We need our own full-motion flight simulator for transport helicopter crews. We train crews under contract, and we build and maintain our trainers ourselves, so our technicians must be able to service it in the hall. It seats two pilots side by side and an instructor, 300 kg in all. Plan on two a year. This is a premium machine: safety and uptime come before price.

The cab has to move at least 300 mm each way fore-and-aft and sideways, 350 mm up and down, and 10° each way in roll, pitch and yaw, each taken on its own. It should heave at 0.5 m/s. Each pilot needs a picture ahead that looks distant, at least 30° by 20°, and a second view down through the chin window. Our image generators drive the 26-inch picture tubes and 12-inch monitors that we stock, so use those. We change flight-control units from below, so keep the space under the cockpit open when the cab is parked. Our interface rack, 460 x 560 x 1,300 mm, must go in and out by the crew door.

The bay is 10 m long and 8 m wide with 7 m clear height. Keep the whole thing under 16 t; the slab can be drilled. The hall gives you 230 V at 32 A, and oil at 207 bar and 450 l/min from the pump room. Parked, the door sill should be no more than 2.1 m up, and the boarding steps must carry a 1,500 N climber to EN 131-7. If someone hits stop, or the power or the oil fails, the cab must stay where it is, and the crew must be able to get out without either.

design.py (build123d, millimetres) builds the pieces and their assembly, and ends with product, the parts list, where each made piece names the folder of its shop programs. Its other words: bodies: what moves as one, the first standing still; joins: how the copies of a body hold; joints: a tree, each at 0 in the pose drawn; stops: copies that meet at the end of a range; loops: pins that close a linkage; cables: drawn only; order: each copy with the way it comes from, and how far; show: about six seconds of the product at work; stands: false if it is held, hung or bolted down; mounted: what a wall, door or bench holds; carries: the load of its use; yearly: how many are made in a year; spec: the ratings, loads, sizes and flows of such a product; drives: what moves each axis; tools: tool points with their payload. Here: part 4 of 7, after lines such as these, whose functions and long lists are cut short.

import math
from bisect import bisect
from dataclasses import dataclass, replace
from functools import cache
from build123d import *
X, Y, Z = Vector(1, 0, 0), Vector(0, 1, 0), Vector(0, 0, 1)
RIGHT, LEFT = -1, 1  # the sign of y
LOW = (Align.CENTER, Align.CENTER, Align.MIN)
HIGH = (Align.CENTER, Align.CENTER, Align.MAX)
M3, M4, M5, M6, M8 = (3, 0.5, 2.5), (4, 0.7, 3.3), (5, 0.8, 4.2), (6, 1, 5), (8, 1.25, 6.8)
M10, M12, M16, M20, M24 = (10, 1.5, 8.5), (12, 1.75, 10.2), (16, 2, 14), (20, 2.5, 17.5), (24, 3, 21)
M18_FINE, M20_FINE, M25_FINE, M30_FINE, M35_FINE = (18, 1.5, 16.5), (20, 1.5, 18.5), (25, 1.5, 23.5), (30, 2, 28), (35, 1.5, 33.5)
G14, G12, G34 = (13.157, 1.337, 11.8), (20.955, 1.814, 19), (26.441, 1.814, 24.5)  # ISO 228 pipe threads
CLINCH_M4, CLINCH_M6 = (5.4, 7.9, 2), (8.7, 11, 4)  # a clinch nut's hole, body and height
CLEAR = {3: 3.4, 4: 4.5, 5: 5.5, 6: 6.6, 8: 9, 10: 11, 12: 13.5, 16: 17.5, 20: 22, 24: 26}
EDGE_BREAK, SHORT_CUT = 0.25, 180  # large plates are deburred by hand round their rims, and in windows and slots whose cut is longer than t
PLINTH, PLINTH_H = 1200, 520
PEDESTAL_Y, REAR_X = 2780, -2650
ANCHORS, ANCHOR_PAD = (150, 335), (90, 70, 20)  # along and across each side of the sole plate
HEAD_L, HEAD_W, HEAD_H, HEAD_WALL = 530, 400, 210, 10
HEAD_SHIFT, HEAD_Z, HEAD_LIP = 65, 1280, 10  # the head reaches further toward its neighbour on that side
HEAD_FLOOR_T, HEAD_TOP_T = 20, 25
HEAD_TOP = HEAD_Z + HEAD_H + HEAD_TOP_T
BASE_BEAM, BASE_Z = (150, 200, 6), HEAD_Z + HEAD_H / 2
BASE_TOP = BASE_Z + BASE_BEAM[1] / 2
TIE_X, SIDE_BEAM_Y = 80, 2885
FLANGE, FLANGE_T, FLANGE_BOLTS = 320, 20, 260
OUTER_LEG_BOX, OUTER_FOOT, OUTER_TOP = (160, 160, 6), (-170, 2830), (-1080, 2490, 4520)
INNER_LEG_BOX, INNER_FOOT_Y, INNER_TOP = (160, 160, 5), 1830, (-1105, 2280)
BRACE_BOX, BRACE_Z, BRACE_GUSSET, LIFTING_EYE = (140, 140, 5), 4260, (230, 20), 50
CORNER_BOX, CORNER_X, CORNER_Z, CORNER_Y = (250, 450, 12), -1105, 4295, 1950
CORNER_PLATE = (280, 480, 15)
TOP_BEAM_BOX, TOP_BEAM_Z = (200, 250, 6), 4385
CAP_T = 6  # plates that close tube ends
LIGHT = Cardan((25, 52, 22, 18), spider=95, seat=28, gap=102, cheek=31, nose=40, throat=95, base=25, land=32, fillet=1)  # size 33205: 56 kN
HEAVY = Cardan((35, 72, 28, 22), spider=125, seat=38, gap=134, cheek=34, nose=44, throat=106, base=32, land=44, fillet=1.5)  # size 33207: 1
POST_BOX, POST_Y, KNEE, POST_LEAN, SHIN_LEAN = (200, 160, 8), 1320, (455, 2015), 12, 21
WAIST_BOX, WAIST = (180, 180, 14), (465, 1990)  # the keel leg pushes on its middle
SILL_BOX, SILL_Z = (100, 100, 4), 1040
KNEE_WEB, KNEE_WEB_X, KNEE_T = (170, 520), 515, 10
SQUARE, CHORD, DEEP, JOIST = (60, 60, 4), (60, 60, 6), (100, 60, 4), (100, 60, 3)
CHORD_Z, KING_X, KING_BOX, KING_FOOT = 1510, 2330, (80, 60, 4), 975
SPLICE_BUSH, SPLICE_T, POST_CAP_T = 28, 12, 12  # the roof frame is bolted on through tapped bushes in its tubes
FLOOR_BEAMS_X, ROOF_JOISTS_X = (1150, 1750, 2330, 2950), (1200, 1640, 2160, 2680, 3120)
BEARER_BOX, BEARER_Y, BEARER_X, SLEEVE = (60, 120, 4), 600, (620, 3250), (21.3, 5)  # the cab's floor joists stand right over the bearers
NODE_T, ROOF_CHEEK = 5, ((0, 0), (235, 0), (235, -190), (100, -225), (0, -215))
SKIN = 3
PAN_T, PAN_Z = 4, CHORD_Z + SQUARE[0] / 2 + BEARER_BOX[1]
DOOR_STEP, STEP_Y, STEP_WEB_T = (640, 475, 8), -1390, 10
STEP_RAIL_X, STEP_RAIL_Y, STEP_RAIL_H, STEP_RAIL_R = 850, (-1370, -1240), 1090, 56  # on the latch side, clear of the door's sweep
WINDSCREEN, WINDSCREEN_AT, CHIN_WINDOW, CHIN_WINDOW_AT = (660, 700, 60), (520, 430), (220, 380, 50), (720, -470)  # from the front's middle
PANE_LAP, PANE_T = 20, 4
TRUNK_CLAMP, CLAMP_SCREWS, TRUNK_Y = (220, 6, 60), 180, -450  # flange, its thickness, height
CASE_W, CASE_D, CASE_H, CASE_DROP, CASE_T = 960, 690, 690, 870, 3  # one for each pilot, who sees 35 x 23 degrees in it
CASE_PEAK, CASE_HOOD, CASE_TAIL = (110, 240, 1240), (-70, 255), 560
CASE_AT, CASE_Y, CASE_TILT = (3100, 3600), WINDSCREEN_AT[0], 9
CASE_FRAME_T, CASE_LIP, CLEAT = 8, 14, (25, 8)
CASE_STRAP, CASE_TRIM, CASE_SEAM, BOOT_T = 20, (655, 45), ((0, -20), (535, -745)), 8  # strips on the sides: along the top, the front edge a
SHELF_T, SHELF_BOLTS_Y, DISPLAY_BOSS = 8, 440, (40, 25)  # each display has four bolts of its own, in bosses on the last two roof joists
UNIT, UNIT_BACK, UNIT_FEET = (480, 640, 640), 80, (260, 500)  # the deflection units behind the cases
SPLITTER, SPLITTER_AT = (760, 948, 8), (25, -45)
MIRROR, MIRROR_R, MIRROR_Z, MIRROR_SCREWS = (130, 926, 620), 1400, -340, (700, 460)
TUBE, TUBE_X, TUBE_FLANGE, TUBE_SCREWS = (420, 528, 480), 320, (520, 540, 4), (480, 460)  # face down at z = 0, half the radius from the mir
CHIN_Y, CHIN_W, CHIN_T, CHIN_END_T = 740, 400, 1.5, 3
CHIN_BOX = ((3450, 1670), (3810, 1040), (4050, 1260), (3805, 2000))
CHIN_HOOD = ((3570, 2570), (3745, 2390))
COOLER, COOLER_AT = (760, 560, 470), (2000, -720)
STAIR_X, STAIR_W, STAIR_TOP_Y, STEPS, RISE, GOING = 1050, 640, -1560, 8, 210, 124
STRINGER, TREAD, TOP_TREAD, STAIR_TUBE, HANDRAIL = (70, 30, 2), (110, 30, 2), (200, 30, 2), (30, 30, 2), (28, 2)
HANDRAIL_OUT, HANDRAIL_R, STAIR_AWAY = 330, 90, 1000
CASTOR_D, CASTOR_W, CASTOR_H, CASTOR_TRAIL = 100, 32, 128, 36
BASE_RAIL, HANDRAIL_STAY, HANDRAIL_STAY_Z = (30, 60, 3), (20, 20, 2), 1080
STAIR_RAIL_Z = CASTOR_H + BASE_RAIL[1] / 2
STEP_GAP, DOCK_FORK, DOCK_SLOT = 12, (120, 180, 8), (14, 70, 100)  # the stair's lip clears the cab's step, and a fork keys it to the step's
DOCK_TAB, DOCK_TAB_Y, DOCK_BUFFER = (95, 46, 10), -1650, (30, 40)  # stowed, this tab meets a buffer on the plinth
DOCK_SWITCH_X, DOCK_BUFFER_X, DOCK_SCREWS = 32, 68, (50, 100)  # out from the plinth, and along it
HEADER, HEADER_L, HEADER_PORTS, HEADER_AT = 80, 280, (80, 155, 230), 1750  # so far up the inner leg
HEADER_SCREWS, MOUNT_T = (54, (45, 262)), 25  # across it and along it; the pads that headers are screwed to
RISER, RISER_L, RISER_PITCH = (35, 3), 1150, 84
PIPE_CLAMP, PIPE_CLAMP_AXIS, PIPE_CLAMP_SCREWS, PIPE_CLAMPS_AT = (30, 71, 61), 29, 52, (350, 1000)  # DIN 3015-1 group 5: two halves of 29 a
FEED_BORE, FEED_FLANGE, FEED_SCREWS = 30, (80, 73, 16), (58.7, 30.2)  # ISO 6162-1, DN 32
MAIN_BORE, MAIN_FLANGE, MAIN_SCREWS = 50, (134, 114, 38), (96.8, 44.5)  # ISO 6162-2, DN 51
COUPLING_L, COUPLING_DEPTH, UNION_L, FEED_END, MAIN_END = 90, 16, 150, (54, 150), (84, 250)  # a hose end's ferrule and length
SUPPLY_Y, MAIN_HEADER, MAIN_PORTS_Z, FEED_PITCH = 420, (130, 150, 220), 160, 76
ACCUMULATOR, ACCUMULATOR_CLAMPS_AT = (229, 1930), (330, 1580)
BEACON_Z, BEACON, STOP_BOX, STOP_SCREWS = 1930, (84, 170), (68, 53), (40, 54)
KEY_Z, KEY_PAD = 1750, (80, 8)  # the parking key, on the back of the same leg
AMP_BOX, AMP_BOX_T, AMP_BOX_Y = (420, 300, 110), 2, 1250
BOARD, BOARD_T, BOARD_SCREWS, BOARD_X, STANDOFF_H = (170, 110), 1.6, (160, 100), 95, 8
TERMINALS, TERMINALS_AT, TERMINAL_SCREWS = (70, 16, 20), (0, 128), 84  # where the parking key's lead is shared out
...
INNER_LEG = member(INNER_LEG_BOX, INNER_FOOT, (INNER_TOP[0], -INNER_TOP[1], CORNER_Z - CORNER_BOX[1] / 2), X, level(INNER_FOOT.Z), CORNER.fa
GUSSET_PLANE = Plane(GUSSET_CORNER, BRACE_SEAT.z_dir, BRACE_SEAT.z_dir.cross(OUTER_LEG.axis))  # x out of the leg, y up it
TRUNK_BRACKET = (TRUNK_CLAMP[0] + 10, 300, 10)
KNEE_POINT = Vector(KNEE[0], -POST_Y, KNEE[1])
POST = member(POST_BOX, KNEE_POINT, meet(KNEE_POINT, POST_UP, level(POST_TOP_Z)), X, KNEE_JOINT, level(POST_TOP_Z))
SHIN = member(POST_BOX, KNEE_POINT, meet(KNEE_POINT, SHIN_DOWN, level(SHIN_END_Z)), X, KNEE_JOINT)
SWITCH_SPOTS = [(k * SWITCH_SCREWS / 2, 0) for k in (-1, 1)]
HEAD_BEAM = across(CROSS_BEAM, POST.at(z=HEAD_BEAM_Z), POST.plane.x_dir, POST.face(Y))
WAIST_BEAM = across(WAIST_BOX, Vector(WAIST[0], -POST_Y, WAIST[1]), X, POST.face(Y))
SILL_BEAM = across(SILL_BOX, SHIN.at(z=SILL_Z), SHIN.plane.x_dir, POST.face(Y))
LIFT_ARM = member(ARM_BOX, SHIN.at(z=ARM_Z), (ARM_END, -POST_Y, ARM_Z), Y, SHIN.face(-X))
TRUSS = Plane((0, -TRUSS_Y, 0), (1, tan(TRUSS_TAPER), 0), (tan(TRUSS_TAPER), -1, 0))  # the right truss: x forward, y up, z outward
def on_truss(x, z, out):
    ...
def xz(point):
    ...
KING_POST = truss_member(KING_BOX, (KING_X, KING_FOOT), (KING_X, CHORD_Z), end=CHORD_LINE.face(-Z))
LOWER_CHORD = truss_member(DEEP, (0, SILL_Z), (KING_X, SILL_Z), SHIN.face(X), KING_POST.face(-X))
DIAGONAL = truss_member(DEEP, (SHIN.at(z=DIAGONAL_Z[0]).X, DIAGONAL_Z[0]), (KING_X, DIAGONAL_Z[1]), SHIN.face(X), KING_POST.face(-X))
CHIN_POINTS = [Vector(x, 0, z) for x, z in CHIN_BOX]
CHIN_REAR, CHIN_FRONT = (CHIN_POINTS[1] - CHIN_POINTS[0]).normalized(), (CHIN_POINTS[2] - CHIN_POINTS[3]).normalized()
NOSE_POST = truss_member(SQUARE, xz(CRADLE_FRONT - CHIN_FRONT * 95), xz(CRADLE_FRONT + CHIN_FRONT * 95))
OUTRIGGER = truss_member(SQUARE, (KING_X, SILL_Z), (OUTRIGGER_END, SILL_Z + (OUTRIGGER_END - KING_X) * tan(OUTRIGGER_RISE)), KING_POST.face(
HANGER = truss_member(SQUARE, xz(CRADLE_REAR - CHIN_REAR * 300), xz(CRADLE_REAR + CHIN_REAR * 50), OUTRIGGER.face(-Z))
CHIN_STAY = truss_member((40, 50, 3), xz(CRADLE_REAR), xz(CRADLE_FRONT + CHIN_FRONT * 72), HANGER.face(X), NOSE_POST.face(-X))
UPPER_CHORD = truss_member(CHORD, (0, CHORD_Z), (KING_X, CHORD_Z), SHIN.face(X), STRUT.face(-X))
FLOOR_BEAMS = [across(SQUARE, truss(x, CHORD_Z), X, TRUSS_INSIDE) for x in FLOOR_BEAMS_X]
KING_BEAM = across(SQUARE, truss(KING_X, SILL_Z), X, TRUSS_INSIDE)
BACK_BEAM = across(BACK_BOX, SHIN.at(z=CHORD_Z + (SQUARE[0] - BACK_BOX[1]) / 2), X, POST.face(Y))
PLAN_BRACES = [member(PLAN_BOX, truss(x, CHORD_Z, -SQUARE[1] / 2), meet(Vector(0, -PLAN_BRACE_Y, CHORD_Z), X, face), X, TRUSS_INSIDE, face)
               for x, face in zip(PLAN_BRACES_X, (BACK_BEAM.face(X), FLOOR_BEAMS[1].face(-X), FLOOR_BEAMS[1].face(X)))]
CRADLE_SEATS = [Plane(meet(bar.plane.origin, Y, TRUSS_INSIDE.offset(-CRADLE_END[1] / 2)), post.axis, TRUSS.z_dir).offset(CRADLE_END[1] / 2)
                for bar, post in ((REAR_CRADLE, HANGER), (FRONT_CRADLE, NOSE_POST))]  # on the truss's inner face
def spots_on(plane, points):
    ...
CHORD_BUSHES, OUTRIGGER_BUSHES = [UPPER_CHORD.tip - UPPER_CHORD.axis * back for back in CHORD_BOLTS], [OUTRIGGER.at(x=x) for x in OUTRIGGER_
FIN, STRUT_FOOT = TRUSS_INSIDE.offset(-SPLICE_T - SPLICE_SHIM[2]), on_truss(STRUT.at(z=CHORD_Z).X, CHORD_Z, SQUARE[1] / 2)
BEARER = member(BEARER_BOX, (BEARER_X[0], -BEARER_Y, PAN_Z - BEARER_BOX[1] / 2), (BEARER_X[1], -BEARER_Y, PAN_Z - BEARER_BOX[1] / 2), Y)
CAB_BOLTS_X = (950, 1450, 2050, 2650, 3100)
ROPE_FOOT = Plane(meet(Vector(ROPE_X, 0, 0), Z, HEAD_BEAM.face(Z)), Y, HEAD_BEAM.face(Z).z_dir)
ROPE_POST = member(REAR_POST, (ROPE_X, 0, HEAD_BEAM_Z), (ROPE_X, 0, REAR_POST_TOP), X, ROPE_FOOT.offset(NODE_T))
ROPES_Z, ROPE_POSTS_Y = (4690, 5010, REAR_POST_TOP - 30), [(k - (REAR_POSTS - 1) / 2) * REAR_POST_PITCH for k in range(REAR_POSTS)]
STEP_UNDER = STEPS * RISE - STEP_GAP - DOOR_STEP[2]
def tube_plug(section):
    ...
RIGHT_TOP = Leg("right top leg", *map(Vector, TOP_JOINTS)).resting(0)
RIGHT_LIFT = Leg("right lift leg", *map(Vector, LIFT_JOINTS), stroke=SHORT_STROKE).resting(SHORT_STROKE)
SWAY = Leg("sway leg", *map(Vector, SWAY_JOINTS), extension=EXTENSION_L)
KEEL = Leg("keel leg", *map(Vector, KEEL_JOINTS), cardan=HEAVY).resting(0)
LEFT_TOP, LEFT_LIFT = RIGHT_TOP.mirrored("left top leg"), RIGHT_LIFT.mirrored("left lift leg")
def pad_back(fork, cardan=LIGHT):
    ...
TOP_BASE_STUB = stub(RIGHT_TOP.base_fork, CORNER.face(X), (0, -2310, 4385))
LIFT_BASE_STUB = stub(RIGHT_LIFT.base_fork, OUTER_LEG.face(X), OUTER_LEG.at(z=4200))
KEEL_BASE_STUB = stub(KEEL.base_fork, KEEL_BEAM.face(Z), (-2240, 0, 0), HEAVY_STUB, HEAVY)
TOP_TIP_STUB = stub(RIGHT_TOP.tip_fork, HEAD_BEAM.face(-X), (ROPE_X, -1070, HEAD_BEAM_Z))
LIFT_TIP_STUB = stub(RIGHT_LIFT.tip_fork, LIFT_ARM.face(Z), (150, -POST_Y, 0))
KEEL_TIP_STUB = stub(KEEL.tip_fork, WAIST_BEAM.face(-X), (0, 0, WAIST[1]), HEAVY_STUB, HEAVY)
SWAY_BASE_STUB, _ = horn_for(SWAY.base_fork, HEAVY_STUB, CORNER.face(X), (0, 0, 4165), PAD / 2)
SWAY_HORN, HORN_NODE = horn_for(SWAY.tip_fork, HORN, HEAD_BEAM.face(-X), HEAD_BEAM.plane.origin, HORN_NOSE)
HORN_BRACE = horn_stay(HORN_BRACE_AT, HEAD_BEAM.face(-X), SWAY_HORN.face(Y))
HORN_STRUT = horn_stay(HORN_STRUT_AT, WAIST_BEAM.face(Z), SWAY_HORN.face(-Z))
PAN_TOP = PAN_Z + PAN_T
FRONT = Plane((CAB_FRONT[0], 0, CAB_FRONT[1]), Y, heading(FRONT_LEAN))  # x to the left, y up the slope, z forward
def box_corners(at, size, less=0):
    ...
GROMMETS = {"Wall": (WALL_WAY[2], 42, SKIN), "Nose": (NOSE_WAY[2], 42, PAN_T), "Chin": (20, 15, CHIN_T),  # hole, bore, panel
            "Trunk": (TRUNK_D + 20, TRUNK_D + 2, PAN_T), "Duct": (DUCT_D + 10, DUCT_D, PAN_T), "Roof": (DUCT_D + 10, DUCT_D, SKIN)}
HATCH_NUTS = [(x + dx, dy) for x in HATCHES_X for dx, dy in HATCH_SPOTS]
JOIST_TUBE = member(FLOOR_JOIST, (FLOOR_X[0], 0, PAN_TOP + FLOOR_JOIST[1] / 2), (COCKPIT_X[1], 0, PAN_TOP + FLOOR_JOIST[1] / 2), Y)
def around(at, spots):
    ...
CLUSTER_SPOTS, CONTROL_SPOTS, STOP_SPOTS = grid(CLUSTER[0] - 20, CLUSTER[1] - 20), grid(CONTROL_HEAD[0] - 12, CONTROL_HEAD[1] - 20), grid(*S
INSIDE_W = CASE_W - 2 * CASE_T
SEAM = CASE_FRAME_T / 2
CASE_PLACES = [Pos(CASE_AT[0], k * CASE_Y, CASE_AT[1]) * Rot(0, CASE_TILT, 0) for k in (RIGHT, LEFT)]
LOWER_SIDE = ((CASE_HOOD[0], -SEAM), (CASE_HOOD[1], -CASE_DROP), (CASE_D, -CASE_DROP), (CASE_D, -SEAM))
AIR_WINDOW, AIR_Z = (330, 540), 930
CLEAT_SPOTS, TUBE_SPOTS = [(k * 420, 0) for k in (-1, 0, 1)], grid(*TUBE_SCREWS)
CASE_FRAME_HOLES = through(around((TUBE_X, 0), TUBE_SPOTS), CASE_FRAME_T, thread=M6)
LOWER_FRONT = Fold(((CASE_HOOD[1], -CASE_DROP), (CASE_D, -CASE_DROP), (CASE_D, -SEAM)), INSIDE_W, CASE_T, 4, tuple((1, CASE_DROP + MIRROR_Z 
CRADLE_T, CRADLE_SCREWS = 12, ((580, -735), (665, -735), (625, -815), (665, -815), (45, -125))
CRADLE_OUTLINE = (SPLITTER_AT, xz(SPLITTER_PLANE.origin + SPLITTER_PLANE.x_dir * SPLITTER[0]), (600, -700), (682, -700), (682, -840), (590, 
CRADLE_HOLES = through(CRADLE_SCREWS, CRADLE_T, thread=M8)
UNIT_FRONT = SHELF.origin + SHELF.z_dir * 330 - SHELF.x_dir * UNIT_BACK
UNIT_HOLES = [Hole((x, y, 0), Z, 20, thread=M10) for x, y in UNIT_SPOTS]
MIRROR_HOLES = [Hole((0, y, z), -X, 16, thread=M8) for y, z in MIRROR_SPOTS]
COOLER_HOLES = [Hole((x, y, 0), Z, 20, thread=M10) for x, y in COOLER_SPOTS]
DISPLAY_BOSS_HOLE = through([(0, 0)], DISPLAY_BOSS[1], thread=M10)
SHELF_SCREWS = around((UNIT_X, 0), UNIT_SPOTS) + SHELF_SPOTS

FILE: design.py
def make_case_lower_front():
    return folded(LOWER_FRONT)


def make_case_frame():
    length = CASE_D + 2 * CASE_LIP - CASE_HOOD[0]
    return deburred(plate(box_corners((CASE_HOOD[0] + length / 2, 0), (length, CASE_W + 2 * CASE_LIP)), CASE_FRAME_T, 5, [(TUBE_X, 0, TUBE[0] + 6, TUBE[1] + 6, 20)], CASE_FRAME_HOLES))


def make_case_shelf():
    return deburred(plate(box_corners((-CASE_TAIL / 2, 0), (CASE_TAIL, INSIDE_W)), SHELF_T, windows=bolt_holes(SHELF_SCREWS, 10)))


def make_display_boss():
    return plate((DISPLAY_BOSS[0], DISPLAY_BOSS[0]), DISPLAY_BOSS[1], 4, holes=DISPLAY_BOSS_HOLE)


def make_hood_rib():
    return deburred(plate((900, 22), CASE_T, 5))


def make_case_strap():
    return deburred(plate((CASE_D - 10, CASE_STRAP), CASE_T, 3))


def make_case_trim():
    return deburred(plate(CASE_TRIM, CASE_T, 3))


def make_light_boot():
    """Shuts the hall's light out between a display's open back and its windscreen."""
    top, foot = (Vector(x, 0, z) for x, z in LOWER_SIDE[:2])
    rim = Plane(Pos(0, CASE_Y) * CASE_PLACES[0] * Plane((top + foot) / 2, Y, Y.cross(top - foot)).location)
    pane = Plane(FRONT.location * Pos(0, WINDSCREEN_AT[1], SKIN))
    with BuildPart() as boot:
        for wall, mode in ((0, Mode.ADD), (BOOT_T, Mode.SUBTRACT)):
            lap = PANE_LAP + 1 + BOOT_T - wall
            with BuildSketch(pane):
                RectangleRounded(WINDSCREEN[0] + 2 * lap, WINDSCREEN[1] + 2 * lap, WINDSCREEN[2] + lap)
            with BuildSketch(rim):
                RectangleRounded(CASE_W - 2 * wall, (top - foot).length - 2 * wall, 2 * BOOT_T - wall)
            loft(ruled=True, mode=mode)
    return boot.part


def make_splitter_cradle():
    return plate(CRADLE_OUTLINE, CRADLE_T, 3, holes=CRADLE_HOLES)


def make_beam_splitter():
    with BuildPart() as glass:
        Box(*SPLITTER, align=(Align.MIN, Align.CENTER, Align.MIN))
    return glass.part


def make_picture_tube():
    """The tube in its shield."""
    length, width, height = TUBE
    with BuildPart() as tube:
        for z, size in ((-SEAM, (length, width)), (150, (length, width)), (330, (100, 100))):
            with BuildSketch(Plane.XY.offset(z)):
                RectangleRounded(*size, 30)
        loft(ruled=True)
        Cylinder(30, height - SEAM, align=LOW)
        Box(*TUBE_FLANGE, align=LOW)
        drill(through(TUBE_SPOTS, TUBE_FLANGE[2], CLEAR[6]))
    return tube.part


def make_spherical_mirror():
    """A concave mirror on a foam-cored back, which lies on x = 0."""
    with BuildPart() as mirror:
        Box(*MIRROR, align=(Align.MAX, Align.CENTER, Align.CENTER))
        with Locations((-MIRROR_R - 8, 0, 0)):
            Sphere(MIRROR_R, mode=Mode.SUBTRACT)
        drill(MIRROR_HOLES)
    return mirror.part


def make_deflection_unit():
    """Drives a picture tube, and blows its cooling air along +x."""
    length, width, height = UNIT
    with BuildPart() as unit:
        with BuildSketch(Plane.XZ) as side:
            Polygon((-length / 2, 0), (length / 2, 0), (length / 2, height), (-60, height), (-length / 2, height - 330), align=None)
            fillet(side.vertices().group_by(Axis.Y)[-1], 15)
        extrude(amount=width / 2, both=True)
        drill(UNIT_HOLES)
    return unit.part


def make_bellows():
    """Leads the air and the tube's cable from a deflection unit into its case, and shuts out the light."""
    back = Vector(CASE_PEAK[0], 0, AIR_Z + 20)
    folds = [Plane(UNIT_FRONT + (back - UNIT_FRONT) * k / 8, Y, heading(CASE_TILT * (1 - k / 8))) for k in range(9)]
    with BuildPart() as bellows:
        for wall, mode in ((0, Mode.ADD), (8, Mode.SUBTRACT)):
            for k, fold in enumerate(folds):
                with BuildSketch(fold):
                    Rectangle(AIR_WINDOW[1] + 50 + 36 * (k % 2) - wall, AIR_WINDOW[0] + 90 + 36 * (k % 2) - wall)
            loft(ruled=True, mode=mode)
    return bellows.part


def make_cooler():
    """The cab's air conditioner, on the roof deck."""
    with BuildPart() as cooler:
        Box(*COOLER, align=LOW)
        fillet(cooler.edges().group_by(Axis.Z)[-1], 25)
        with Locations(Plane((0, -COOLER[1] / 2, COOLER[2] / 2), X, -Y)):
            with GridLocations(0, 55, 1, 6):
                Box(COOLER[0] - 140, 22, 24, mode=Mode.SUBTRACT)
        drill(COOLER_HOLES)
    return cooler.part


# ---------------------------------------------------------------- chin displays, drawn about y = 0
CHIN_INSIDE = CHIN_W - 2 * CHIN_T
CHIN_TOP_WAY = (CHIN_POINTS[3] - CHIN_POINTS[0]).normalized()

CHIN_TOP_L, CHIN_END_L = (CHIN_POINTS[3] - CHIN_POINTS[0]).length, (CHIN_POINTS[2] - CHIN_POINTS[1]).length
CHIN_MONITOR, CHIN_SCREEN_LEAN, CHIN_SPOTS = (230, 300, 300), 27, grid(150, 220)
CHIN_MONITOR_AT, CHIN_INLET, CHIN_CLEAT = (28, 0), 600, (290, 20, 8)
CHIN_END_WAY, CHIN_CLEAT_Y, CHIN_CLEAT_SPOTS = (CHIN_POINTS[2] - CHIN_POINTS[1]).normalized(), (CHIN_INSIDE - CHIN_CLEAT[1]) / 2, [(k * 120, 0) for k in (-1, 0, 1)]
CHIN_CLEAT_HOLES, CHIN_END_SPOTS = through(CHIN_CLEAT_SPOTS, CHIN_CLEAT[2], thread=M6), [(x, k * CHIN_CLEAT_Y) for k in (-1, 1) for x, _ in CHIN_CLEAT_SPOTS]
CHIN_BACK = Plane(CHIN_POINTS[0], CHIN_REAR, CHIN_REAR.cross(Y))  # z into the box
CHIN_END = Plane((CHIN_POINTS[1] + CHIN_POINTS[2]) / 2, CHIN_END_WAY, CHIN_END_WAY.cross(Y))  # z into the box
CHIN_FACE = Plane(CHIN_POINTS[3], CHIN_FRONT, Y.cross(CHIN_FRONT))  # z into the box
CHIN_TOP = Plane(CHIN_POINTS[0] + CHIN_TOP_WAY * CHIN_TOP_L / 2, CHIN_TOP_WAY, CHIN_TOP_WAY.cross(Y))  # z out of it
CHIN_MONITOR_HOLES = [Hole((x, y, 0), Z, 14, thread=M6) for x, y in CHIN_SPOTS]
CHIN_LENS = (400, 330, 6)
HOOD_FOOT = [CHIN_TOP.offset(CHIN_T + 3).origin + CHIN_TOP_WAY * k * (CHIN_TOP_L / 2 - 2) for k in (-1, 1)]
HOOD_FACE = FRONT.offset(SKIN + 2)
HOOD_ROOT = [meet(Vector(0, 0, z), X, HOOD_FACE) for z in (PAN_TOP + 30, 2490)]
HOOD_OUTLINE = (xz(HOOD_FOOT[1]), CHIN_HOOD[1], CHIN_HOOD[0], xz(HOOD_ROOT[1]), xz(HOOD_ROOT[0]), xz(HOOD_FOOT[0]))
HOOD_T, HOOD_R = 2, 170
HOOD_SHELL = Fold((*HOOD_OUTLINE[:3], xz(HOOD_ROOT[1] + X * 1)), CHIN_W - 2 * HOOD_T, HOOD_T, HOOD_R)


def make_chin_cheek():
    return deburred(plate(CHIN_BOX, CHIN_T))


def chin_wall(a, b, windows=()):
    length = (CHIN_POINTS[b] - CHIN_POINTS[a]).length
    return plate(box_corners((length / 2 - 1, 0), (length - 4, CHIN_INSIDE)), CHIN_T, windows=windows)


def make_chin_back():
    return deburred(chin_wall(0, 1, [(CHIN_INLET, 0, GROMMETS["Chin"][0])]))


def make_chin_front():
    return deburred(chin_wall(3, 2))


def make_chin_cleat():
    return plate(CHIN_CLEAT[:2], CHIN_CLEAT[2], holes=CHIN_CLEAT_HOLES)


def make_chin_end():
    """It carries the monitor, which comes out with it."""
    slots = [(CHIN_MONITOR_AT[0], 40 * k, 100, 8, 3) for k in range(-2, 3)]
    return deburred(plate((CHIN_END_L, CHIN_W), CHIN_END_T, 3, bolt_holes(CHIN_END_SPOTS + around(CHIN_MONITOR_AT, CHIN_SPOTS), 6) + slots))


def make_chin_bezel():
    return deburred(plate((CHIN_TOP_L, CHIN_W), CHIN_T, 3, [(0, 0, CHIN_LENS[0] - 30, CHIN_LENS[1] - 30, 20)]))


def make_chin_lens():
    with BuildPart() as lens:
        Box(*CHIN_LENS, align=LOW)
    return lens.part


def make_chin_monitor():
    """Its screen leans toward the lens."""
    with BuildPart() as monitor:
        Box(*CHIN_MONITOR, align=LOW)
        fillet(monitor.edges().filter_by(Axis.Z), 20)
        split(bisect_by=facing((-CHIN_MONITOR[0] / 2, 0, CHIN_MONITOR[2] - 1), -heading(90 - CHIN_SCREEN_LEAN)))
        drill(CHIN_MONITOR_HOLES)
    return monitor.part


def make_hood_cheek():
    with BuildPart() as cheek:
        with BuildSketch() as outline:
            Polygon(*HOOD_OUTLINE, align=None)
            fillet([outline.vertices().sort_by_distance(corner)[0] for corner in CHIN_HOOD], HOOD_R + HOOD_T)
        extrude(amount=HOOD_T, dir=Z)
    return deburred(cheek.part)


def make_hood_shell():
    return folded(HOOD_SHELL, deburr=True)


def make_hood_back():
    middle = FRONT.to_local_coords((HOOD_ROOT[0] + HOOD_ROOT[1]) / 2).Y
    return deburred(plate(box_corners((0, middle), (CHIN_W, (HOOD_ROOT[1] - HOOD_ROOT[0]).length)), 2, 3, [(CHIN_WINDOW_AT[0] - CHIN_Y, CHIN_WINDOW_AT[1], *CHIN_WINDOW)]))


# ================================================================ stair
STAIR_H = STEPS * RISE
STRINGER_X = STAIR_X + (STAIR_W + STRINGER[1]) / 2


def tread_at(k, x=STAIR_X):
    return Vector(x, STAIR_TOP_Y - (STEPS - k) * GOING, k * RISE - TREAD[1] / 2)


def rung(section, y, z, length=STAIR_W):
    return member(section, (STAIR_X - length / 2, y, z), (STAIR_X + length / 2, y, z), Y)


STAIR_SIDE = member(STRINGER, tread_at(1, STRINGER_X), tread_at(STEPS, STRINGER_X), Y, level(0), level(STAIR_H))
STEP = rung(TREAD, *tuple(tread_at(1))[1:])
TOP_STEP = rung(TOP_TREAD, STAIR_TOP_Y + 30, tread_at(STEPS).Z)
STAIR_FOOT_Y, CASTOR_PAD, STAIR_LIP = -1850, (50, 50, 25), (450, 130, 5)
CASTOR_Y = -1340  # behind the top tread, so that the stair stands by itself under a climber
STAIR_RAIL = member(BASE_RAIL, (STRINGER_X, STAIR_TOP_Y - 900, STAIR_RAIL_Z), (STRINGER_X, CASTOR_Y - CASTOR_PAD[1] / 2, STAIR_RAIL_Z), X, STAIR_SIDE.face(Y))
CASTOR_PAD_HOLE = through([(0, 0)], CASTOR_PAD[2], thread=M12)
STAIR_BAR = rung(STAIR_TUBE, STAIR_FOOT_Y, STAIR_RAIL_Z)
BACK_LEG_X = STAIR_X + STAIR_W / 2 - STAIR_TUBE[0] / 2 - 5
BACK_LEG = member(STAIR_TUBE, (BACK_LEG_X, STAIR_FOOT_Y, STAIR_RAIL_Z + 15), (BACK_LEG_X, STAIR_TOP_Y + 95, STAIR_H - TREAD[1]), X, STAIR_BAR.face(Z), TOP_STEP.face(-Z))
BACK_SPAN = 2 * (BACK_LEG_X - STAIR_X)
STAIR_BRACE = member((20, 20, 2), BACK_LEG.at(z=320), BACK_LEG.at(z=860) - X * BACK_SPAN, BACK_LEG.axis, BACK_LEG.face(-X), BACK_LEG.face(X).offset(-BACK_SPAN))
GRAB_TOP, GRAB_FOOT = STAIR_SIDE.at(z=STAIR_H - 35), STAIR_SIDE.at(z=480)
GRAB_OUT = STAIR_SIDE.face(-Y).z_dir * HANDRAIL_OUT
GRAB_RAIL = Bent(HANDRAIL, tuple((p.Y, p.Z) for p in (GRAB_TOP + Y * 30, meet(GRAB_FOOT + GRAB_OUT, STAIR_SIDE.axis, level(GRAB_TOP.Z)), GRAB_FOOT + GRAB_OUT, GRAB_FOOT - GRAB_OUT * 0.09)), HANDRAIL_R)
GRAB_MIDDLE = STAIR_SIDE.at(z=HANDRAIL_STAY_Z)
GRAB_STAY = member(HANDRAIL_STAY, GRAB_MIDDLE, GRAB_MIDDLE + GRAB_OUT + GRAB_OUT.normalized() * 10, X, STAIR_SIDE.face(-Y))
DOCK_ANGLE = Fold(((88, 0), (0, 0), (0, -120)), 60, 5, 10)
DOCK_SPOTS = [(DOCK_SWITCH_X, y) for y, _ in SWITCH_SPOTS]
DOCK_HOLES = [Hole((x, y, 0), -Z, DOCK_ANGLE.thickness, thread=M4) for x, y in DOCK_SPOTS] + [Hole((DOCK_BUFFER_X, 0, 0), -Z, DOCK_ANGLE.thickness, thread=M6)] + [
    Hole((DOCK_ANGLE.thickness, 0, -back), -X, DOCK_ANGLE.thickness, CLEAR[8]) for back in DOCK_SCREWS]
MAGNET_PAD_HOLES = through(DOCK_SPOTS, DOCK_TAB[2], thread=M4)


def make_stringer():
    return open_ended(sawn(STAIR_SIDE), 0, -1, dress=fillet)


def make_tread():
    return sawn(STEP)


def make_top_tread():
    return open_ended(sawn(TOP_STEP), 0, -1)


def make_stair_rail():
    return open_ended(sawn(STAIR_RAIL), 0, -1, dress=fillet)


def make_castor_pad():
    return plate(CASTOR_PAD[:2], CASTOR_PAD[2], 5, holes=CASTOR_PAD_HOLE)


def make_stair_lip():
    """Covers the gap to the cab's step."""
    return deburred(plate(STAIR_LIP[:2], STAIR_LIP[2], 10))


def make_stair_fork():
    (width, length, thickness), (slot, mouth, depth) = DOCK_FORK, DOCK_SLOT
    half = ((width / 2, 0), (width / 2, length), (mouth / 2, length), (slot / 2, length - 35), (slot / 2, length - depth))
    return plate((*half, *((-x, y) for x, y in half[::-1])), thickness, 3)


def make_magnet_pad():
    """Reaches from the stair's base rail toward the plinth, whose face is at x = 0."""
    root = STAIR_X - STAIR_W / 2 - STRINGER[1] - PLINTH / 2
    return plate(box_corners((root - DOCK_TAB[0] / 2, 0), DOCK_TAB), DOCK_TAB[2], 3, holes=MAGNET_PAD_HOLES)


def make_dock_bracket():
    return folded(DOCK_ANGLE, DOCK_HOLES)


def make_dock_buffer():
    with BuildPart() as buffer:
        Cylinder(DOCK_BUFFER[0] / 2, DOCK_BUFFER[1], align=LOW)
        Cylinder(M6[0] / 2, 10, align=HIGH)
    return buffer.part


def make_handrail_stay():
    return sawn(GRAB_STAY)


def make_stair_bar():
    return sawn(STAIR_BAR)


def make_stair_leg():
    return sawn(BACK_LEG)


def make_stair_brace():
    return sawn(STAIR_BRACE)


def make_handrail():
    return bent(GRAB_RAIL)


def make_handrail_plug():
    return tube_plug(HANDRAIL)


def make_castor():
    """Its stem stands up from z = 0, and its wheel trails toward +x."""
    # Head, fork and wheel are one body
    axle = (CASTOR_TRAIL, CASTOR_D / 2 - CASTOR_H)
    with BuildPart() as castor:
        Cylinder(M12[0] / 2, CASTOR_PAD[2], align=LOW)
        Cylinder(25, 8, align=HIGH)
        with BuildSketch(Plane.XZ):
            Polygon((-18, -6), (axle[0] - 8, axle[1] - 8), (axle[0] + 10, axle[1]), (18, -6), align=None)
        extrude(amount=CASTOR_W / 2 + 4.5, both=True)
        with Locations((axle[0], 0, axle[1])):
            Cylinder(CASTOR_D / 2, CASTOR_W, rotation=(90, 0, 0))
        with Locations((CASTOR_TRAIL + 22, 0, CASTOR_D + 3 - CASTOR_H)):  # brake pedal
            Box(80, CASTOR_W, 3)
    return castor.part


# ================================================================ supply and electrics on the tower
def flange_port(face, bore, depth, screws, thread):
    """The bore and the four tapped holes of a flange port."""
    return [Hole(tuple(face.origin), -face.z_dir, depth, bore)] + [
        Hole(tuple(face.from_local_coords(spot)), -face.z_dir, 1.8 * thread[0], thread=thread, blind=True) for spot in grid(*screws)]


HEADER_SPOTS = [(z, k * HEADER_SCREWS[0] / 2) for z in HEADER_SCREWS[1] for k in (-1, 1)]
HEADER_INLET = Plane((0, 0, 0), X, -Z)
HEADER_HOLES = [replace(hole, blind=True) for hole in flange_port(HEADER_INLET, FEED_BORE, HEADER_PORTS[-1] + 12, FEED_SCREWS, M10)] + [
    Hole((HEADER / 2, y, z), -X, HEADER, CLEAR[10]) for z, y in HEADER_SPOTS] + [
    hole for z in HEADER_PORTS for hole in (Hole((0, HEADER / 2, z), -Y, 19, thread=G34, blind=True), Hole((0, HEADER / 2, z), -Y, HEADER / 2, 19))]
PIPE_CLAMP_SPOTS = [(0, k * PIPE_CLAMP_SCREWS / 2) for k in (-1, 1)]
CLAMP_PAD = (PIPE_CLAMP[0] + 10, RISER_PITCH + HEADER, MOUNT_T + HEADER / 2 - PIPE_CLAMP_AXIS)  # it brings the clamp's bore in line with the header's
HEADER_PAD_HOLES = through([(x, y + k * RISER_PITCH / 2) for k in (-1, 1) for x, y in HEADER_SPOTS], MOUNT_T, thread=M10)
CLAMP_PAD_HOLES = [Hole((x, y + k * RISER_PITCH / 2, CLAMP_PAD[2]), -Z, 12, thread=M6, blind=True) for k in (-1, 1) for x, y in PIPE_CLAMP_SPOTS]
PUMP_PORT = Plane((-MAIN_HEADER[0] / 2, 0, MAIN_PORTS_Z), Y, -X)
FEED_PORTS = [Plane((MAIN_HEADER[0] / 2, k * FEED_PITCH / 2, MAIN_PORTS_Z), Z, X) for k in (RIGHT, LEFT)]
STORE_PORTS = {k: Plane((0, k * MAIN_HEADER[1] / 2, MAIN_PORTS_Z), Z, Y * k) for k in (RIGHT, LEFT)}
RISER_PIPE = Member(RISER, Plane.XY, RISER_L - COUPLING_L + 2 * COUPLING_DEPTH)
BRACKET_T = 5
LEG_FACE = OUTER_LEG.face(-Y)
BEACON_WALL = Plane(meet(OUTER_LEG.at(z=BEACON_Z), LEG_FACE.z_dir, LEG_FACE), LEG_FACE.z_dir, LEG_FACE.z_dir.cross(X))  # x out of the leg, z up
BEACON_SHELF = Fold(((115, 0), (0, 0), (0, -190)), 100, BRACKET_T, 8)
BEACON_SPOTS, BEACON_OUT, TOWER_STOP_Z = grid(66, 66)[::3], 62, -135
BRACKET_HOLES = [Hole((BEACON_OUT + x, y, 0), -Z, BRACKET_T, thread=M4) for x, y in BEACON_SPOTS] + [Hole((BRACKET_T, y, TOWER_STOP_Z + z), -X, BRACKET_T, thread=M4) for y, z in STOP_SPOTS]
KEY_WALL = Plane(meet(OUTER_LEG.at(z=KEY_Z), BRACE_SEAT.z_dir, BRACE_SEAT), OUTER_LEG.axis, BRACE_SEAT.z_dir)  # x up the leg
KEY_PAD_HOLES = through(STOP_SPOTS, KEY_PAD[1], thread=M4)
BOARD_SPOTS = [(i * BOARD_SCREWS[0] / 2, j * BOARD_SCREWS[1] / 2) for i in (-1, 0, 1) for j in (-1, 1)]
STANDOFF = (4.2, 5.4)  # the first is both its hole and its body
AMP_LIP, GLAND_HOLE = 24, 20.4
GLAND_PITCH, GLAND_ROWS = 38, 44
GLANDS = [(GLAND_PITCH * (k - 4), GLAND_ROWS * row) for row in (-0.5, 0.5) for k in range(8)] + [(4 * GLAND_PITCH, -GLAND_ROWS / 2)]
LID_SPOTS = grid(AMP_BOX[0] - AMP_LIP, AMP_BOX[1] - 60)
AMP_TRAY = Fold(((AMP_LIP - AMP_BOX[0] / 2, AMP_BOX[2]), (-AMP_BOX[0] / 2, AMP_BOX[2]), (-AMP_BOX[0] / 2, 0), (AMP_BOX[0] / 2, 0), (AMP_BOX[0] / 2, AMP_BOX[2]), (AMP_BOX[0] / 2 - AMP_LIP, AMP_BOX[2])),
                AMP_BOX[1], AMP_BOX_T, 2)
BOARDS_AT = [(k * BOARD_X, 50) for k in (-1, 1)]
TERMINAL_SPOTS = [(k * TERMINAL_SCREWS / 2, 0) for k in (-1, 1)]
STANDOFF_SPOTS = [spot for at in BOARDS_AT for spot in around(at, BOARD_SPOTS)] + around(TERMINALS_AT, TERMINAL_SPOTS)
AMP_TRAY_HOLES = [Hole((x, y, AMP_BOX[2]), -Z, AMP_BOX_T, CLINCH_M4[0]) for x, y in LID_SPOTS] + through(STANDOFF_SPOTS, AMP_BOX_T, STANDOFF[0])


def make_header():
    with BuildPart() as header:
        Box(HEADER, HEADER, HEADER_L, align=LOW)
        chamfer(header.edges(), EDGE_BREAK)
        drill(HEADER_HOLES)
    return header.part


def make_header_pad():
    return deburred(plate(box_corners((HEADER_L / 2, 0), (HEADER_L, RISER_PITCH + HEADER)), MOUNT_T, 5, holes=HEADER_PAD_HOLES))


def make_clamp_pad():
    return plate(CLAMP_PAD[:2], CLAMP_PAD[2], holes=CLAMP_PAD_HOLES)


def make_pipe_clamp():
    """Both halves and their cover plate; the pipe runs along x."""
    with BuildPart() as clamp:
        Box(*PIPE_CLAMP, align=LOW)
        drill([Hole((PIPE_CLAMP[0] / 2, 0, PIPE_CLAMP_AXIS), -X, PIPE_CLAMP[0], RISER[0])] + through(PIPE_CLAMP_SPOTS, PIPE_CLAMP[2], CLEAR[6]))
    return clamp.part


def main_header_holes(side):
    """The accumulator's bore runs across, and joins the pump's port to the two feeds."""
    holes = flange_port(STORE_PORTS[side], FEED_BORE + 2, (MAIN_HEADER[1] + FEED_PITCH + FEED_BORE) / 2 + 2, FEED_SCREWS, M10) + flange_port(PUMP_PORT, MAIN_BORE, MAIN_HEADER[0] / 2 + 10, MAIN_SCREWS, M20)
    return holes + [hole for port in FEED_PORTS for hole in flange_port(port, FEED_BORE, MAIN_HEADER[0] / 2, FEED_SCREWS, M10)]


def main_header(side):
    with BuildPart() as header:
        Box(*MAIN_HEADER, align=LOW)
        chamfer(header.edges(), EDGE_BREAK)
        drill(main_header_holes(side))
    return header.part


def make_pressure_header():
    return main_header(RIGHT)


def make_return_header():
    return main_header(LEFT)


def make_riser_pipe():
    return sawn(RISER_PIPE)


def flange_head(flange, screws, d, neck, length):
    """A flange head with its O-ring and clamp, and the neck behind it."""
    with BuildSketch() as outline:
        RectangleRounded(*flange[:2], flange[1] / 4)
        cut_windows(bolt_holes(grid(*screws), d))
    extrude(outline.sketch, flange[2])
    Cylinder(neck / 2, length, align=LOW)


def flanged_hose_end(flange, screws, d, bore, ferrule, length):
    with BuildPart() as end:
        flange_head(flange, screws, d, bore + 12, length)
        with Locations((0, 0, length)):
            Cylinder(ferrule / 2, 0.45 * length, align=HIGH)
        Cylinder(bore / 2 - 2, length, align=LOW, mode=Mode.SUBTRACT)
    return end.part


def make_feed_hose_end():
    return flanged_hose_end(FEED_FLANGE, FEED_SCREWS, 10, FEED_BORE, *FEED_END)


def make_main_hose_end():
    return flanged_hose_end(MAIN_FLANGE, MAIN_SCREWS, 20, MAIN_BORE, *MAIN_END)


def make_riser_fitting():
    with BuildPart() as fitting:
        flange_head(FEED_FLANGE, FEED_SCREWS, 10, FEED_BORE + 12, COUPLING_L)
        hexagon(50, COUPLING_L - 22, COUPLING_L)
        drill([Hole((0, 0, COUPLING_L), -Z, depth, d) for depth, d in ((COUPLING_DEPTH, RISER[0]), (COUPLING_L, FEED_BORE))])
    return fitting.part


def make_riser_union():
    """The pipe enters its nut at z = 0; then come its body, and the hose's swivel nut and ferrule."""
    with BuildPart() as union:
        turn_profile([(RISER[0] / 2, 0), *stepped((44, 0, UNION_L / 2, 0, 0), (FEED_END[0], UNION_L / 2, UNION_L, 2, 0)), (FEED_BORE / 2 - 2, UNION_L),
                      (FEED_BORE / 2 - 2, COUPLING_DEPTH), (RISER[0] / 2, COUPLING_DEPTH)])
        for z in (0, 42):
            with BuildSketch(Plane.XY.offset(z)):
                RegularPolygon(25, 6, major_radius=False)
                Circle(20, mode=Mode.SUBTRACT)
            extrude(amount=22)
    return union.part


def make_accumulator():
    """Its standpipe ends at z = 0."""
    d, length = ACCUMULATOR
    with BuildPart() as flask:
        with Locations((0, 0, 100)):
            Cylinder(d / 2, length - 160, align=LOW)
        fillet(flask.edges().filter_by(GeomType.CIRCLE), d / 2 - 40)
        turn_profile([(0, 0), *stepped((RISER[0], 0, 40, 0, 0), (76, 40, 110, 2, 0), (40, 110, length, 0, 3)), (0, length)])
    return flask.part


def make_accumulator_clamp():
    """A band about z, with its foot toward -x."""
    with BuildPart() as clamp:
        with BuildSketch():
            Circle(ACCUMULATOR[0] / 2 + 6)
            Rectangle(MAIN_PORTS_Z, 120, align=(Align.MAX, Align.CENTER))
            Circle(ACCUMULATOR[0] / 2, mode=Mode.SUBTRACT)
        extrude(amount=20, both=True)
    return clamp.part


def make_beacon_bracket():
    return folded(BEACON_SHELF, BRACKET_HOLES)


def make_beacon():
    d, height = BEACON
    with BuildPart() as beacon:
        Box(80, 80, 6, align=LOW)
        turn_profile([(0, 0), (d / 2 - 10, 0), (d / 2 - 10, 50), (d / 2, 55), (d / 2 - 4, height - 20), (d / 2 - 16, height), (0, height)])
        drill(through(BEACON_SPOTS, 6, CLEAR[4]))
    return beacon.part


def switch_box(*knob):
    """knob: (radius, height over the lid) points."""
    size, height = STOP_BOX
    with BuildPart() as station_box:
        Box(size, size, height, align=LOW)
        fillet(station_box.edges().filter_by(Axis.Z), 4)
        turn_profile([(r, height + z) for r, z in ((0, 0), *knob)])
        drill(through(STOP_SPOTS, height, CLEAR[4]) + [Hole((x, y, height), -Z, height - 6, 8) for x, y in STOP_SPOTS])
    return station_box.part


def make_stop_station():
    return switch_box((14, 0), (14, 24), (20, 26), (20, 34), (0, 39))


def make_parking_key():
    return switch_box((15, 0), (15, 11), (9, 13), (9, 24), (0, 24))


def make_key_pad():
    return plate((KEY_PAD[0], KEY_PAD[0]), KEY_PAD[1], 5, holes=KEY_PAD_HOLES)


def make_terminal_block():
    with BuildPart() as block:
        Box(*TERMINALS, align=LOW)
        Box(TERMINAL_SCREWS + 10, TERMINALS[1], BOARD_T, align=LOW)
        drill(through(TERMINAL_SPOTS, BOARD_T, CLEAR[3]))
    return block.part


def make_amplifier_tray():
    return folded(AMP_TRAY, AMP_TRAY_HOLES, deburr=True)


def make_amplifier_top():
    return deburred(plate((AMP_BOX[0], AMP_BOX[2]), AMP_BOX_T, 4))


def make_gland_plate():
    return deburred(plate((AMP_BOX[0], AMP_BOX[2]), AMP_BOX_T, 4, [(x, y, GLAND_HOLE) for x, y in GLANDS]))


def make_amplifier_lid():
    return deburred(plate((AMP_BOX[0], AMP_BOX[1]), AMP_BOX_T, 4, bolt_holes(LID_SPOTS, 4)))


def make_servo_board():
    return plate(BOARD, BOARD_T, windows=[(x, y, 3.2) for x, y in BOARD_SPOTS])


def make_standoff():
    with BuildPart() as standoff:
        Cylinder(STANDOFF[0] / 2, STANDOFF_H, align=LOW)
        Cylinder(M3[0] / 2, STANDOFF_H, align=LOW, mode=Mode.SUBTRACT)
    return standoff.part


def make_gland():
    with BuildPart() as gland:
        hexagon(24, 0, 6)
        Cylinder(11, 28, align=LOW)
        Cylinder(M20_FINE[0] / 2, 9, align=HIGH)
        Cylinder(5, 60, mode=Mode.SUBTRACT)
    return gland.part


def make_gland_nut():
    return thin_nut(M20_FINE, 24, 3)


# ================================================================ layout: where each copy stands, what it moves with, how it is joined, and in what order
PLACES, BODIES, JOINS = {}, {"tower": []}, []
SIDES = (RIGHT, LEFT)


def located(place):
    place = place.plane if isinstance(place, Member) else place
    return place.location if isinstance(place, Plane) else place


def join(copy, **joins):
    JOINS.extend([copy, other, kind] for kind, others in joins.items() for other in ([others] if isinstance(others, str) else others))


class Stage:
    """A run of assembly steps. Places and ways are given in its own frame; a copy with no way comes along its own z."""

    def __init__(self, body, frame=Plane.XY):
        self.body, self.frame, self.steps = body, located(frame), []

    def copy(self, piece, place, body=None):
        PLACES.setdefault(piece, []).append(self.frame * located(place))
        name = f"{piece}-{len(PLACES[piece])}"
        BODIES.setdefault(body or self.body, []).append(name)
        return name

    def step(self, names, way, travel):
        """way: a direction, or a list of moves from the place outward."""
        def turned(v):
            return (self.frame * Pos(v)).position - self.frame.position

        moves = {"path": [turned(move) for move in way]} if isinstance(way, list) else {"from": turned(way.normalized()), "travel": travel}
        self.steps.append({"put": list(names), **(moves if self.steps else {})})

    def put(self, piece, place, way=None, travel=300, body=None, **joins):
        name = self.copy(piece, place, body)
        self.step([name], Plane(located(place)).z_dir if way is None else way, travel)
        join(name, **joins)
        return name

    def each(self, piece, places, way=None, travel=300, body=None, **joins):
        """Several copies that come the same way, in one step."""
        names = [self.copy(piece, place, body) for place in places]
        self.step(names, Plane(located(places[0])).z_dir if way is None else way, travel)
        for name in names:
            join(name, **joins)
        return names

    def screws(self, kind, d, length, face, spots, body=None, then=(), lock="thread lock"):
        """Screws whose heads bear on a face. then: the rest of their way out. Those through ABS or PC get a nylon patch, as liquid lock cracks these."""
        out = Plane(located(face)).z_dir
        return self.each(f"{kind} M{d}x{length}" + f", {lock}" * bool(lock), [located(face) * Pos(x, y) for x, y in spots], [out * (length + 5), *then] if then else out, length + 5, body)

    def pair(self, piece, right, way, weld=(), thickness=0, travel=300):
        """A welded tube or plate on each side. In `weld`, a pair of copies stands for the one on the same side."""
        handed = f"make_right_{piece.lower().replace(' ', '_')}" in globals()
        if thickness:
            left = turned_over(right, thickness)
        else:
            rolled = not handed and abs(right.start[0]) + abs(right.end[0]) < 1e-6 < abs(right.start[1]) + abs(right.end[1])
            left = twin(right.plane).location * Rot(0, 0, 180 * rolled)
        return tuple(self.put(f"{hand} {piece.lower()}" if handed else piece, place, toward, travel, weld=[to if isinstance(to, str) else to[k] for to in weld])
                     for k, (hand, place, toward) in enumerate((("Right", right, way), ("Left", left, flipped(way)))))

    def take(self, name, group, way, travel=300):
        """Brings in what was built aside."""
        GROUPS.append({"group": name, "steps": group.steps})
        self.step(["@" + name], way, travel)


GROUPS, SITE = [], Stage("tower")


def joint_pads(stage, piece, tube, forks, welded_to, cardan=LIGHT):
    """The stub and pad of one joint, or of a right and a left one."""
    if len(forks) == 1:
        stubs = [stage.put(piece, tube, weld=welded_to)]
    else:
        stubs = stage.pair(piece, tube, tube.axis, [welded_to])
    for name, fork in zip(stubs, forks):
        stage.put("Pad", pad_back(fork, cardan), weld=name)


def lay_bushes(stage, tubes, points, toward):
    """In a right and a left tube, with their threads toward the plate that is bolted to them."""
    right = [Plane(point, TRUSS.x_dir, TRUSS.z_dir * toward) for point in points]
    for tube, places in zip(tubes, (right, [twin(place) for place in right])):
        stage.each("Splice bush", places, travel=70, weld=tube)


def lay_splice(stage, size, face, points, then=()):
    """Bolts whose heads bear on a face of the right truss, and on its twin."""
    for plane, at in ((face, points), (twin(face), map(flipped, points))):
        stage.screws("Hex bolt", *size, plane, spots_on(plane, at), then=[plane.z_dir * 60, *then] if then else ())


# ---------------------------------------------------------------- pedestals and base beams
def lay_pedestal(end, side):
    """end: 1 at the front, -1 at the rear. Gives the two walls of its head that the beams are welded to, and its top."""
    centre = Pos(0 if end > 0 else REAR_X, side * PEDESTAL_Y)
    head = Pos(-end * HEAD_SHIFT, 0)
    stand = Stage("tower", centre)
    sole = stand.put("Sole plate", Pos(0, 0, PLINTH_H))
    splays = [stand.put(piece, Rot(0, 0, angle) * tube.plane.location, Z, weld=sole)
              for piece, tube in (("Middle splay", MIDDLE_SPLAY), ("Corner splay", CORNER_SPLAY)) for angle in range(0, 360, 90)]
    floor = stand.put("Head floor", head * Pos(0, 0, HEAD_UNDER), weld=splays)
    ends = {k: stand.put("Head end", head * Plane((k * (HEAD_L / 2 - HEAD_WALL), 0, BASE_Z), Y, X * k).location, Z, weld=floor) for k in (-1, 1)}
    walls = {k: stand.put("Head side", head * Plane((0, k * (HEAD_W / 2 - HEAD_WALL), BASE_Z), X, Y * k).location, Z, weld=[floor, *ends.values()]) for k in (-1, 1)}
    up = -end * side
    top = stand.put("Head top", head * Plane((0, 0, HEAD_TOP - HEAD_TOP_T * (up > 0)), X * end, Z * up).location, Z, weld=[*walls.values(), *ends.values()])
    PLINTHS.append(SITE.put("Plinth", centre, Z, 600))
    SITE.take(f"pedestal {len(PLINTHS)}", stand, Z)
    for angle in range(0, 360, 90):
        edge = centre * Rot(0, 0, angle) * Pos(0, ANCHORS[1], SOLE_TOP)
        spots, out = [(-ANCHORS[0], 0), (ANCHORS[0], 0)], Plane(edge).y_dir * 200
        SITE.each("Anchor pad", [edge * Pos(*spot) for spot in spots], [out])
        SITE.screws("Hex bolt", 24, 100, edge * Pos(0, 0, ANCHOR_PAD[2]), spots, then=[out], lock=None)
    return {"inner": walls[-side], "toward": ends[-end], "top": top}


PLINTHS = []
FRONT_HEADS, REAR_HEADS = ([lay_pedestal(end, side) for side in SIDES] for end in (1, -1))
tie_beam = SITE.put("Tie beam", TIE_BEAM, X, weld=[head["inner"] for head in FRONT_HEADS])
rear_beam = SITE.put("Tie beam", REAR_BEAM, -X, weld=[head["inner"] for head in REAR_HEADS])
side_beams = SITE.pair("Side beam", SIDE_BEAM, -Y, [[head["toward"] for head in heads] for heads in (FRONT_HEADS, REAR_HEADS)])
keel_beam = SITE.put("Keel beam", KEEL_BEAM, Z, weld=[tie_beam, rear_beam])
SITE.pair("Base diagonal", BASE_DIAGONAL, Z, [keel_beam, side_beams])
SITE.each("Seat plate", [Pos(TIE_X, side * INNER_FOOT_Y, BASE_TOP) for side in SIDES], weld=tie_beam)
joint_pads(SITE, "Keel tower stub", KEEL_BASE_STUB, [KEEL.base_fork], keel_beam, HEAVY)

# ---------------------------------------------------------------- portal and rear braces
portal = Stage("tower")
top_beam = portal.put("Top beam", TOP_BEAM)
inner_plates = portal.pair("Corner plate", Plane((CORNER_X, CORNER_PLATE[2] - CORNER_Y, CORNER_Z), X, -Y), -Y, [top_beam], CORNER_PLATE[2])
corners = portal.pair("Corner box", CORNER, -Y, [inner_plates])
outer_plates = portal.pair("Corner plate", CORNER_SEAT, -Y, [corners], CORNER_PLATE[2])
outer_legs = portal.pair("Outer leg", OUTER_LEG, -Y, [outer_plates])
portal.pair("Leg cap", OUTER_LEG.plane.offset(OUTER_LEG.length), Z, [outer_legs], CAP_T)
inner_legs = portal.pair("Inner leg", INNER_LEG, -Z, [corners])
OUTER_FEET = [Pos(OUTER_FOOT[0], side * OUTER_FOOT[1], HEAD_TOP) for side in SIDES]
INNER_FEET = [Pos(TIE_X, side * INNER_FOOT_Y, BASE_TOP + FLANGE_T) for side in SIDES]
joint_pads(portal, "Top tower stub", TOP_BASE_STUB, [RIGHT_TOP.base_fork, LEFT_TOP.base_fork], corners)
sway_stub = portal.put("Sway tower stub", SWAY_BASE_STUB, weld=corners[0])
portal.put("Horn cap", SWAY_BASE_STUB.plane.offset(SWAY_BASE_STUB.length), weld=sway_stub)
portal.put("Pad", pad_back(SWAY.base_fork), weld=sway_stub)
joint_pads(portal, "Lift tower stub", LIFT_BASE_STUB, [RIGHT_LIFT.base_fork, LEFT_LIFT.base_fork], outer_legs)
TRUNK_SEAT = Pos(CORNER_X + (TOP_BEAM_BOX[0] + TRUNK_BRACKET[0]) / 2, TRUNK_Y, TOP_BEAM_Z)
portal.put("Trunk bracket", TRUNK_SEAT * Pos(0, 0, -TRUNK_BRACKET[2]), X, weld=top_beam)
portal.put("Beacon bracket", BEACON_WALL, -Y, weld=outer_legs[0])
portal.put("Key pad", KEY_WALL, weld=outer_legs[0])

for foot, leg in zip(OUTER_FEET + INNER_FEET, outer_legs + inner_legs):  # the plates are bolted down first, and the legs are welded where they land on them
    join(leg, weld=SITE.put("Foot plate", foot))
    SITE.screws("Hex bolt", 20, 40, foot * Pos(0, 0, FLANGE_T), FLANGE_SPOTS, lock=None)
SITE.take("portal", portal, Z)
REAR_FEET = [Pos(REAR_X - OUTER_FOOT[0], side * OUTER_FOOT[1], HEAD_TOP) for side in SIDES]
rear_feet = SITE.each("Foot plate", REAR_FEET)
rear_braces = SITE.pair("Rear brace", REAR_BRACE, -X, [rear_feet, outer_legs])  # fitted and welded on site
SITE.pair("Brace gusset", GUSSET_PLANE.offset(-BRACE_GUSSET[1] / 2), -X, [rear_braces, outer_legs], BRACE_GUSSET[1])
for foot in REAR_FEET:
    SITE.screws("Hex bolt", 20, 40, foot * Pos(0, 0, FLANGE_T), FLANGE_SPOTS, lock=None)

# ---------------------------------------------------------------- back frame and floor trusses
frame = Stage("cab")
head_beam = frame.put("Cross beam", HEAD_BEAM)
posts = frame.pair("Back post", POST, -Y, [head_beam])
shins = frame.pair("Back shin", SHIN, SHIN.axis, [posts])
waist_beam = frame.put("Waist beam", WAIST_BEAM, -X, weld=posts + shins)
frame.put("Sill beam", SILL_BEAM, -X, weld=shins)
back_beam = frame.put("Back beam", BACK_BEAM, -X, weld=shins)
frame.pair("Post cap", Plane(POST.tip, X, Z), Z, [posts], POST_CAP_T)
frame.pair("Roof fin", FIN, X, [posts], SPLICE_T)
arms = frame.pair("Lift arm", LIFT_ARM, -X, [shins])
frame.pair("Arm cap", LIFT_ARM.plane.offset(LIFT_ARM.length), -X, [arms], CAP_T)
KNEE_FACE = Plane((KNEE_WEB_X, POST_BOX[1] / 2 - POST_Y, WAIST[1] + WAIST_BOX[1] / 2), Y, X)
frame.pair("Knee web", KNEE_FACE, X, [posts, waist_beam], KNEE_T)
frame.pair("Knee plate", Plane(KNEE_POINT - Y * POST_BOX[1] / 2, X, -Y), -Y, [posts, shins], KNEE_T)
horn = frame.put("Sway horn", SWAY_HORN, weld=head_beam)
frame.put("Horn cap", SWAY_HORN.plane.offset(SWAY_HORN.length), weld=horn)
frame.put("Horn brace", HORN_BRACE, Y - X, weld=[horn, head_beam])
frame.put("Horn strut", HORN_STRUT, -X, weld=[horn, waist_beam])
frame.put("Pad", pad_back(SWAY.tip_fork), weld=horn)
joint_pads(frame, "Top frame stub", TOP_TIP_STUB, [RIGHT_TOP.tip_fork, LEFT_TOP.tip_fork], head_beam)
joint_pads(frame, "Lift frame stub", LIFT_TIP_STUB, [RIGHT_LIFT.tip_fork, LEFT_LIFT.tip_fork], arms)
joint_pads(frame, "Keel frame stub", KEEL_TIP_STUB, [KEEL.tip_fork], waist_beam, HEAVY)
lower_chords = frame.pair("Lower chord", LOWER_CHORD, X, [shins])
diagonals = frame.pair("Diagonal", DIAGONAL, X, [shins])
king_posts = frame.pair("King post", KING_POST, X, [lower_chords, diagonals])
upper_chords = frame.pair("Upper chord", UPPER_CHORD, X + Z, [shins, king_posts])
outriggers = frame.pair("Outrigger", OUTRIGGER, X, [king_posts])
hangers = frame.pair("Hanger", HANGER, -Z, [outriggers])
nose_posts = frame.pair("Nose post", NOSE_POST, X, [outriggers])
frame.pair("Chin stay", CHIN_STAY, TRUSS.z_dir, [hangers, nose_posts])
lay_bushes(frame, upper_chords, CHORD_BUSHES, 1)
lay_bushes(frame, outriggers, OUTRIGGER_BUSHES, 1)
for seat, tubes in zip(CRADLE_SEATS, (hangers, nose_posts)):
    frame.pair("Cradle sleeve", seat, TRUSS.z_dir, [tubes], SQUARE[1])
floor_beams = [frame.put(f"Floor beam {k}", tube, Z, weld=upper_chords) for k, tube in enumerate(FLOOR_BEAMS, 1)]
frame.put("Floor beam 3", KING_BEAM, -Z, weld=king_posts)
for k, (tube, beam) in enumerate(zip(PLAN_BRACES, (back_beam, floor_beams[1], floor_beams[1])), 1):
    frame.pair(f"Plan brace {k}", tube, Z, [upper_chords, beam])
for side, bearer in zip(SIDES, frame.pair("Bearer", BEARER, Z, [back_beam, *floor_beams])):
    frame.each("Bearer sleeve", [Pos(x, side * BEARER_Y, PAN_Z - BEARER_BOX[1]) for x in CAB_BOLTS_X], weld=bearer)
step_web = frame.put("Step web", Plane((FLOOR_BEAMS_X[0] - STEP_WEB_T / 2, 0, 0), Y, X), Z, weld=[floor_beams[0], upper_chords[0]])
door_step = frame.put("Door step", Pos(0, 0, STEP_UNDER), weld=step_web)
frame.put("Step rail", Plane((STEP_RAIL_X, 0, 0), Y, Z), weld=door_step)
TRUSS_OUT = SQUARE[1] / 2
frame.pair("Heel gusset", on_truss(KING_X, SILL_Z, TRUSS_OUT), -Y, [king_posts, lower_chords, outriggers], NODE_T)
frame.pair("Saddle gusset", on_truss(KING_X, CHORD_Z, TRUSS_OUT), -Y, [king_posts, upper_chords], NODE_T)
rope_posts = [frame.put("Rope post", Pos(0, y) * ROPE_POST.plane.location, weld=frame.put("Rope foot", Pos(0, y) * ROPE_FOOT.location, weld=head_beam)) for y in ROPE_POSTS_Y]

# ---------------------------------------------------------------- cab: the shell is welded and painted empty
cab = Stage("cab")
pan = cab.put("Belly pan", Pos(0, 0, PAN_Z))
cab.each("Hatch nut", [Pos(x, y, PAN_TOP) for x, y in HATCH_NUTS], travel=10, press=pan)
joists = cab.each("Floor joist", [Pos(0, side * BEARER_Y) * JOIST_TUBE.plane.location for side in SIDES], Z, weld=pan)
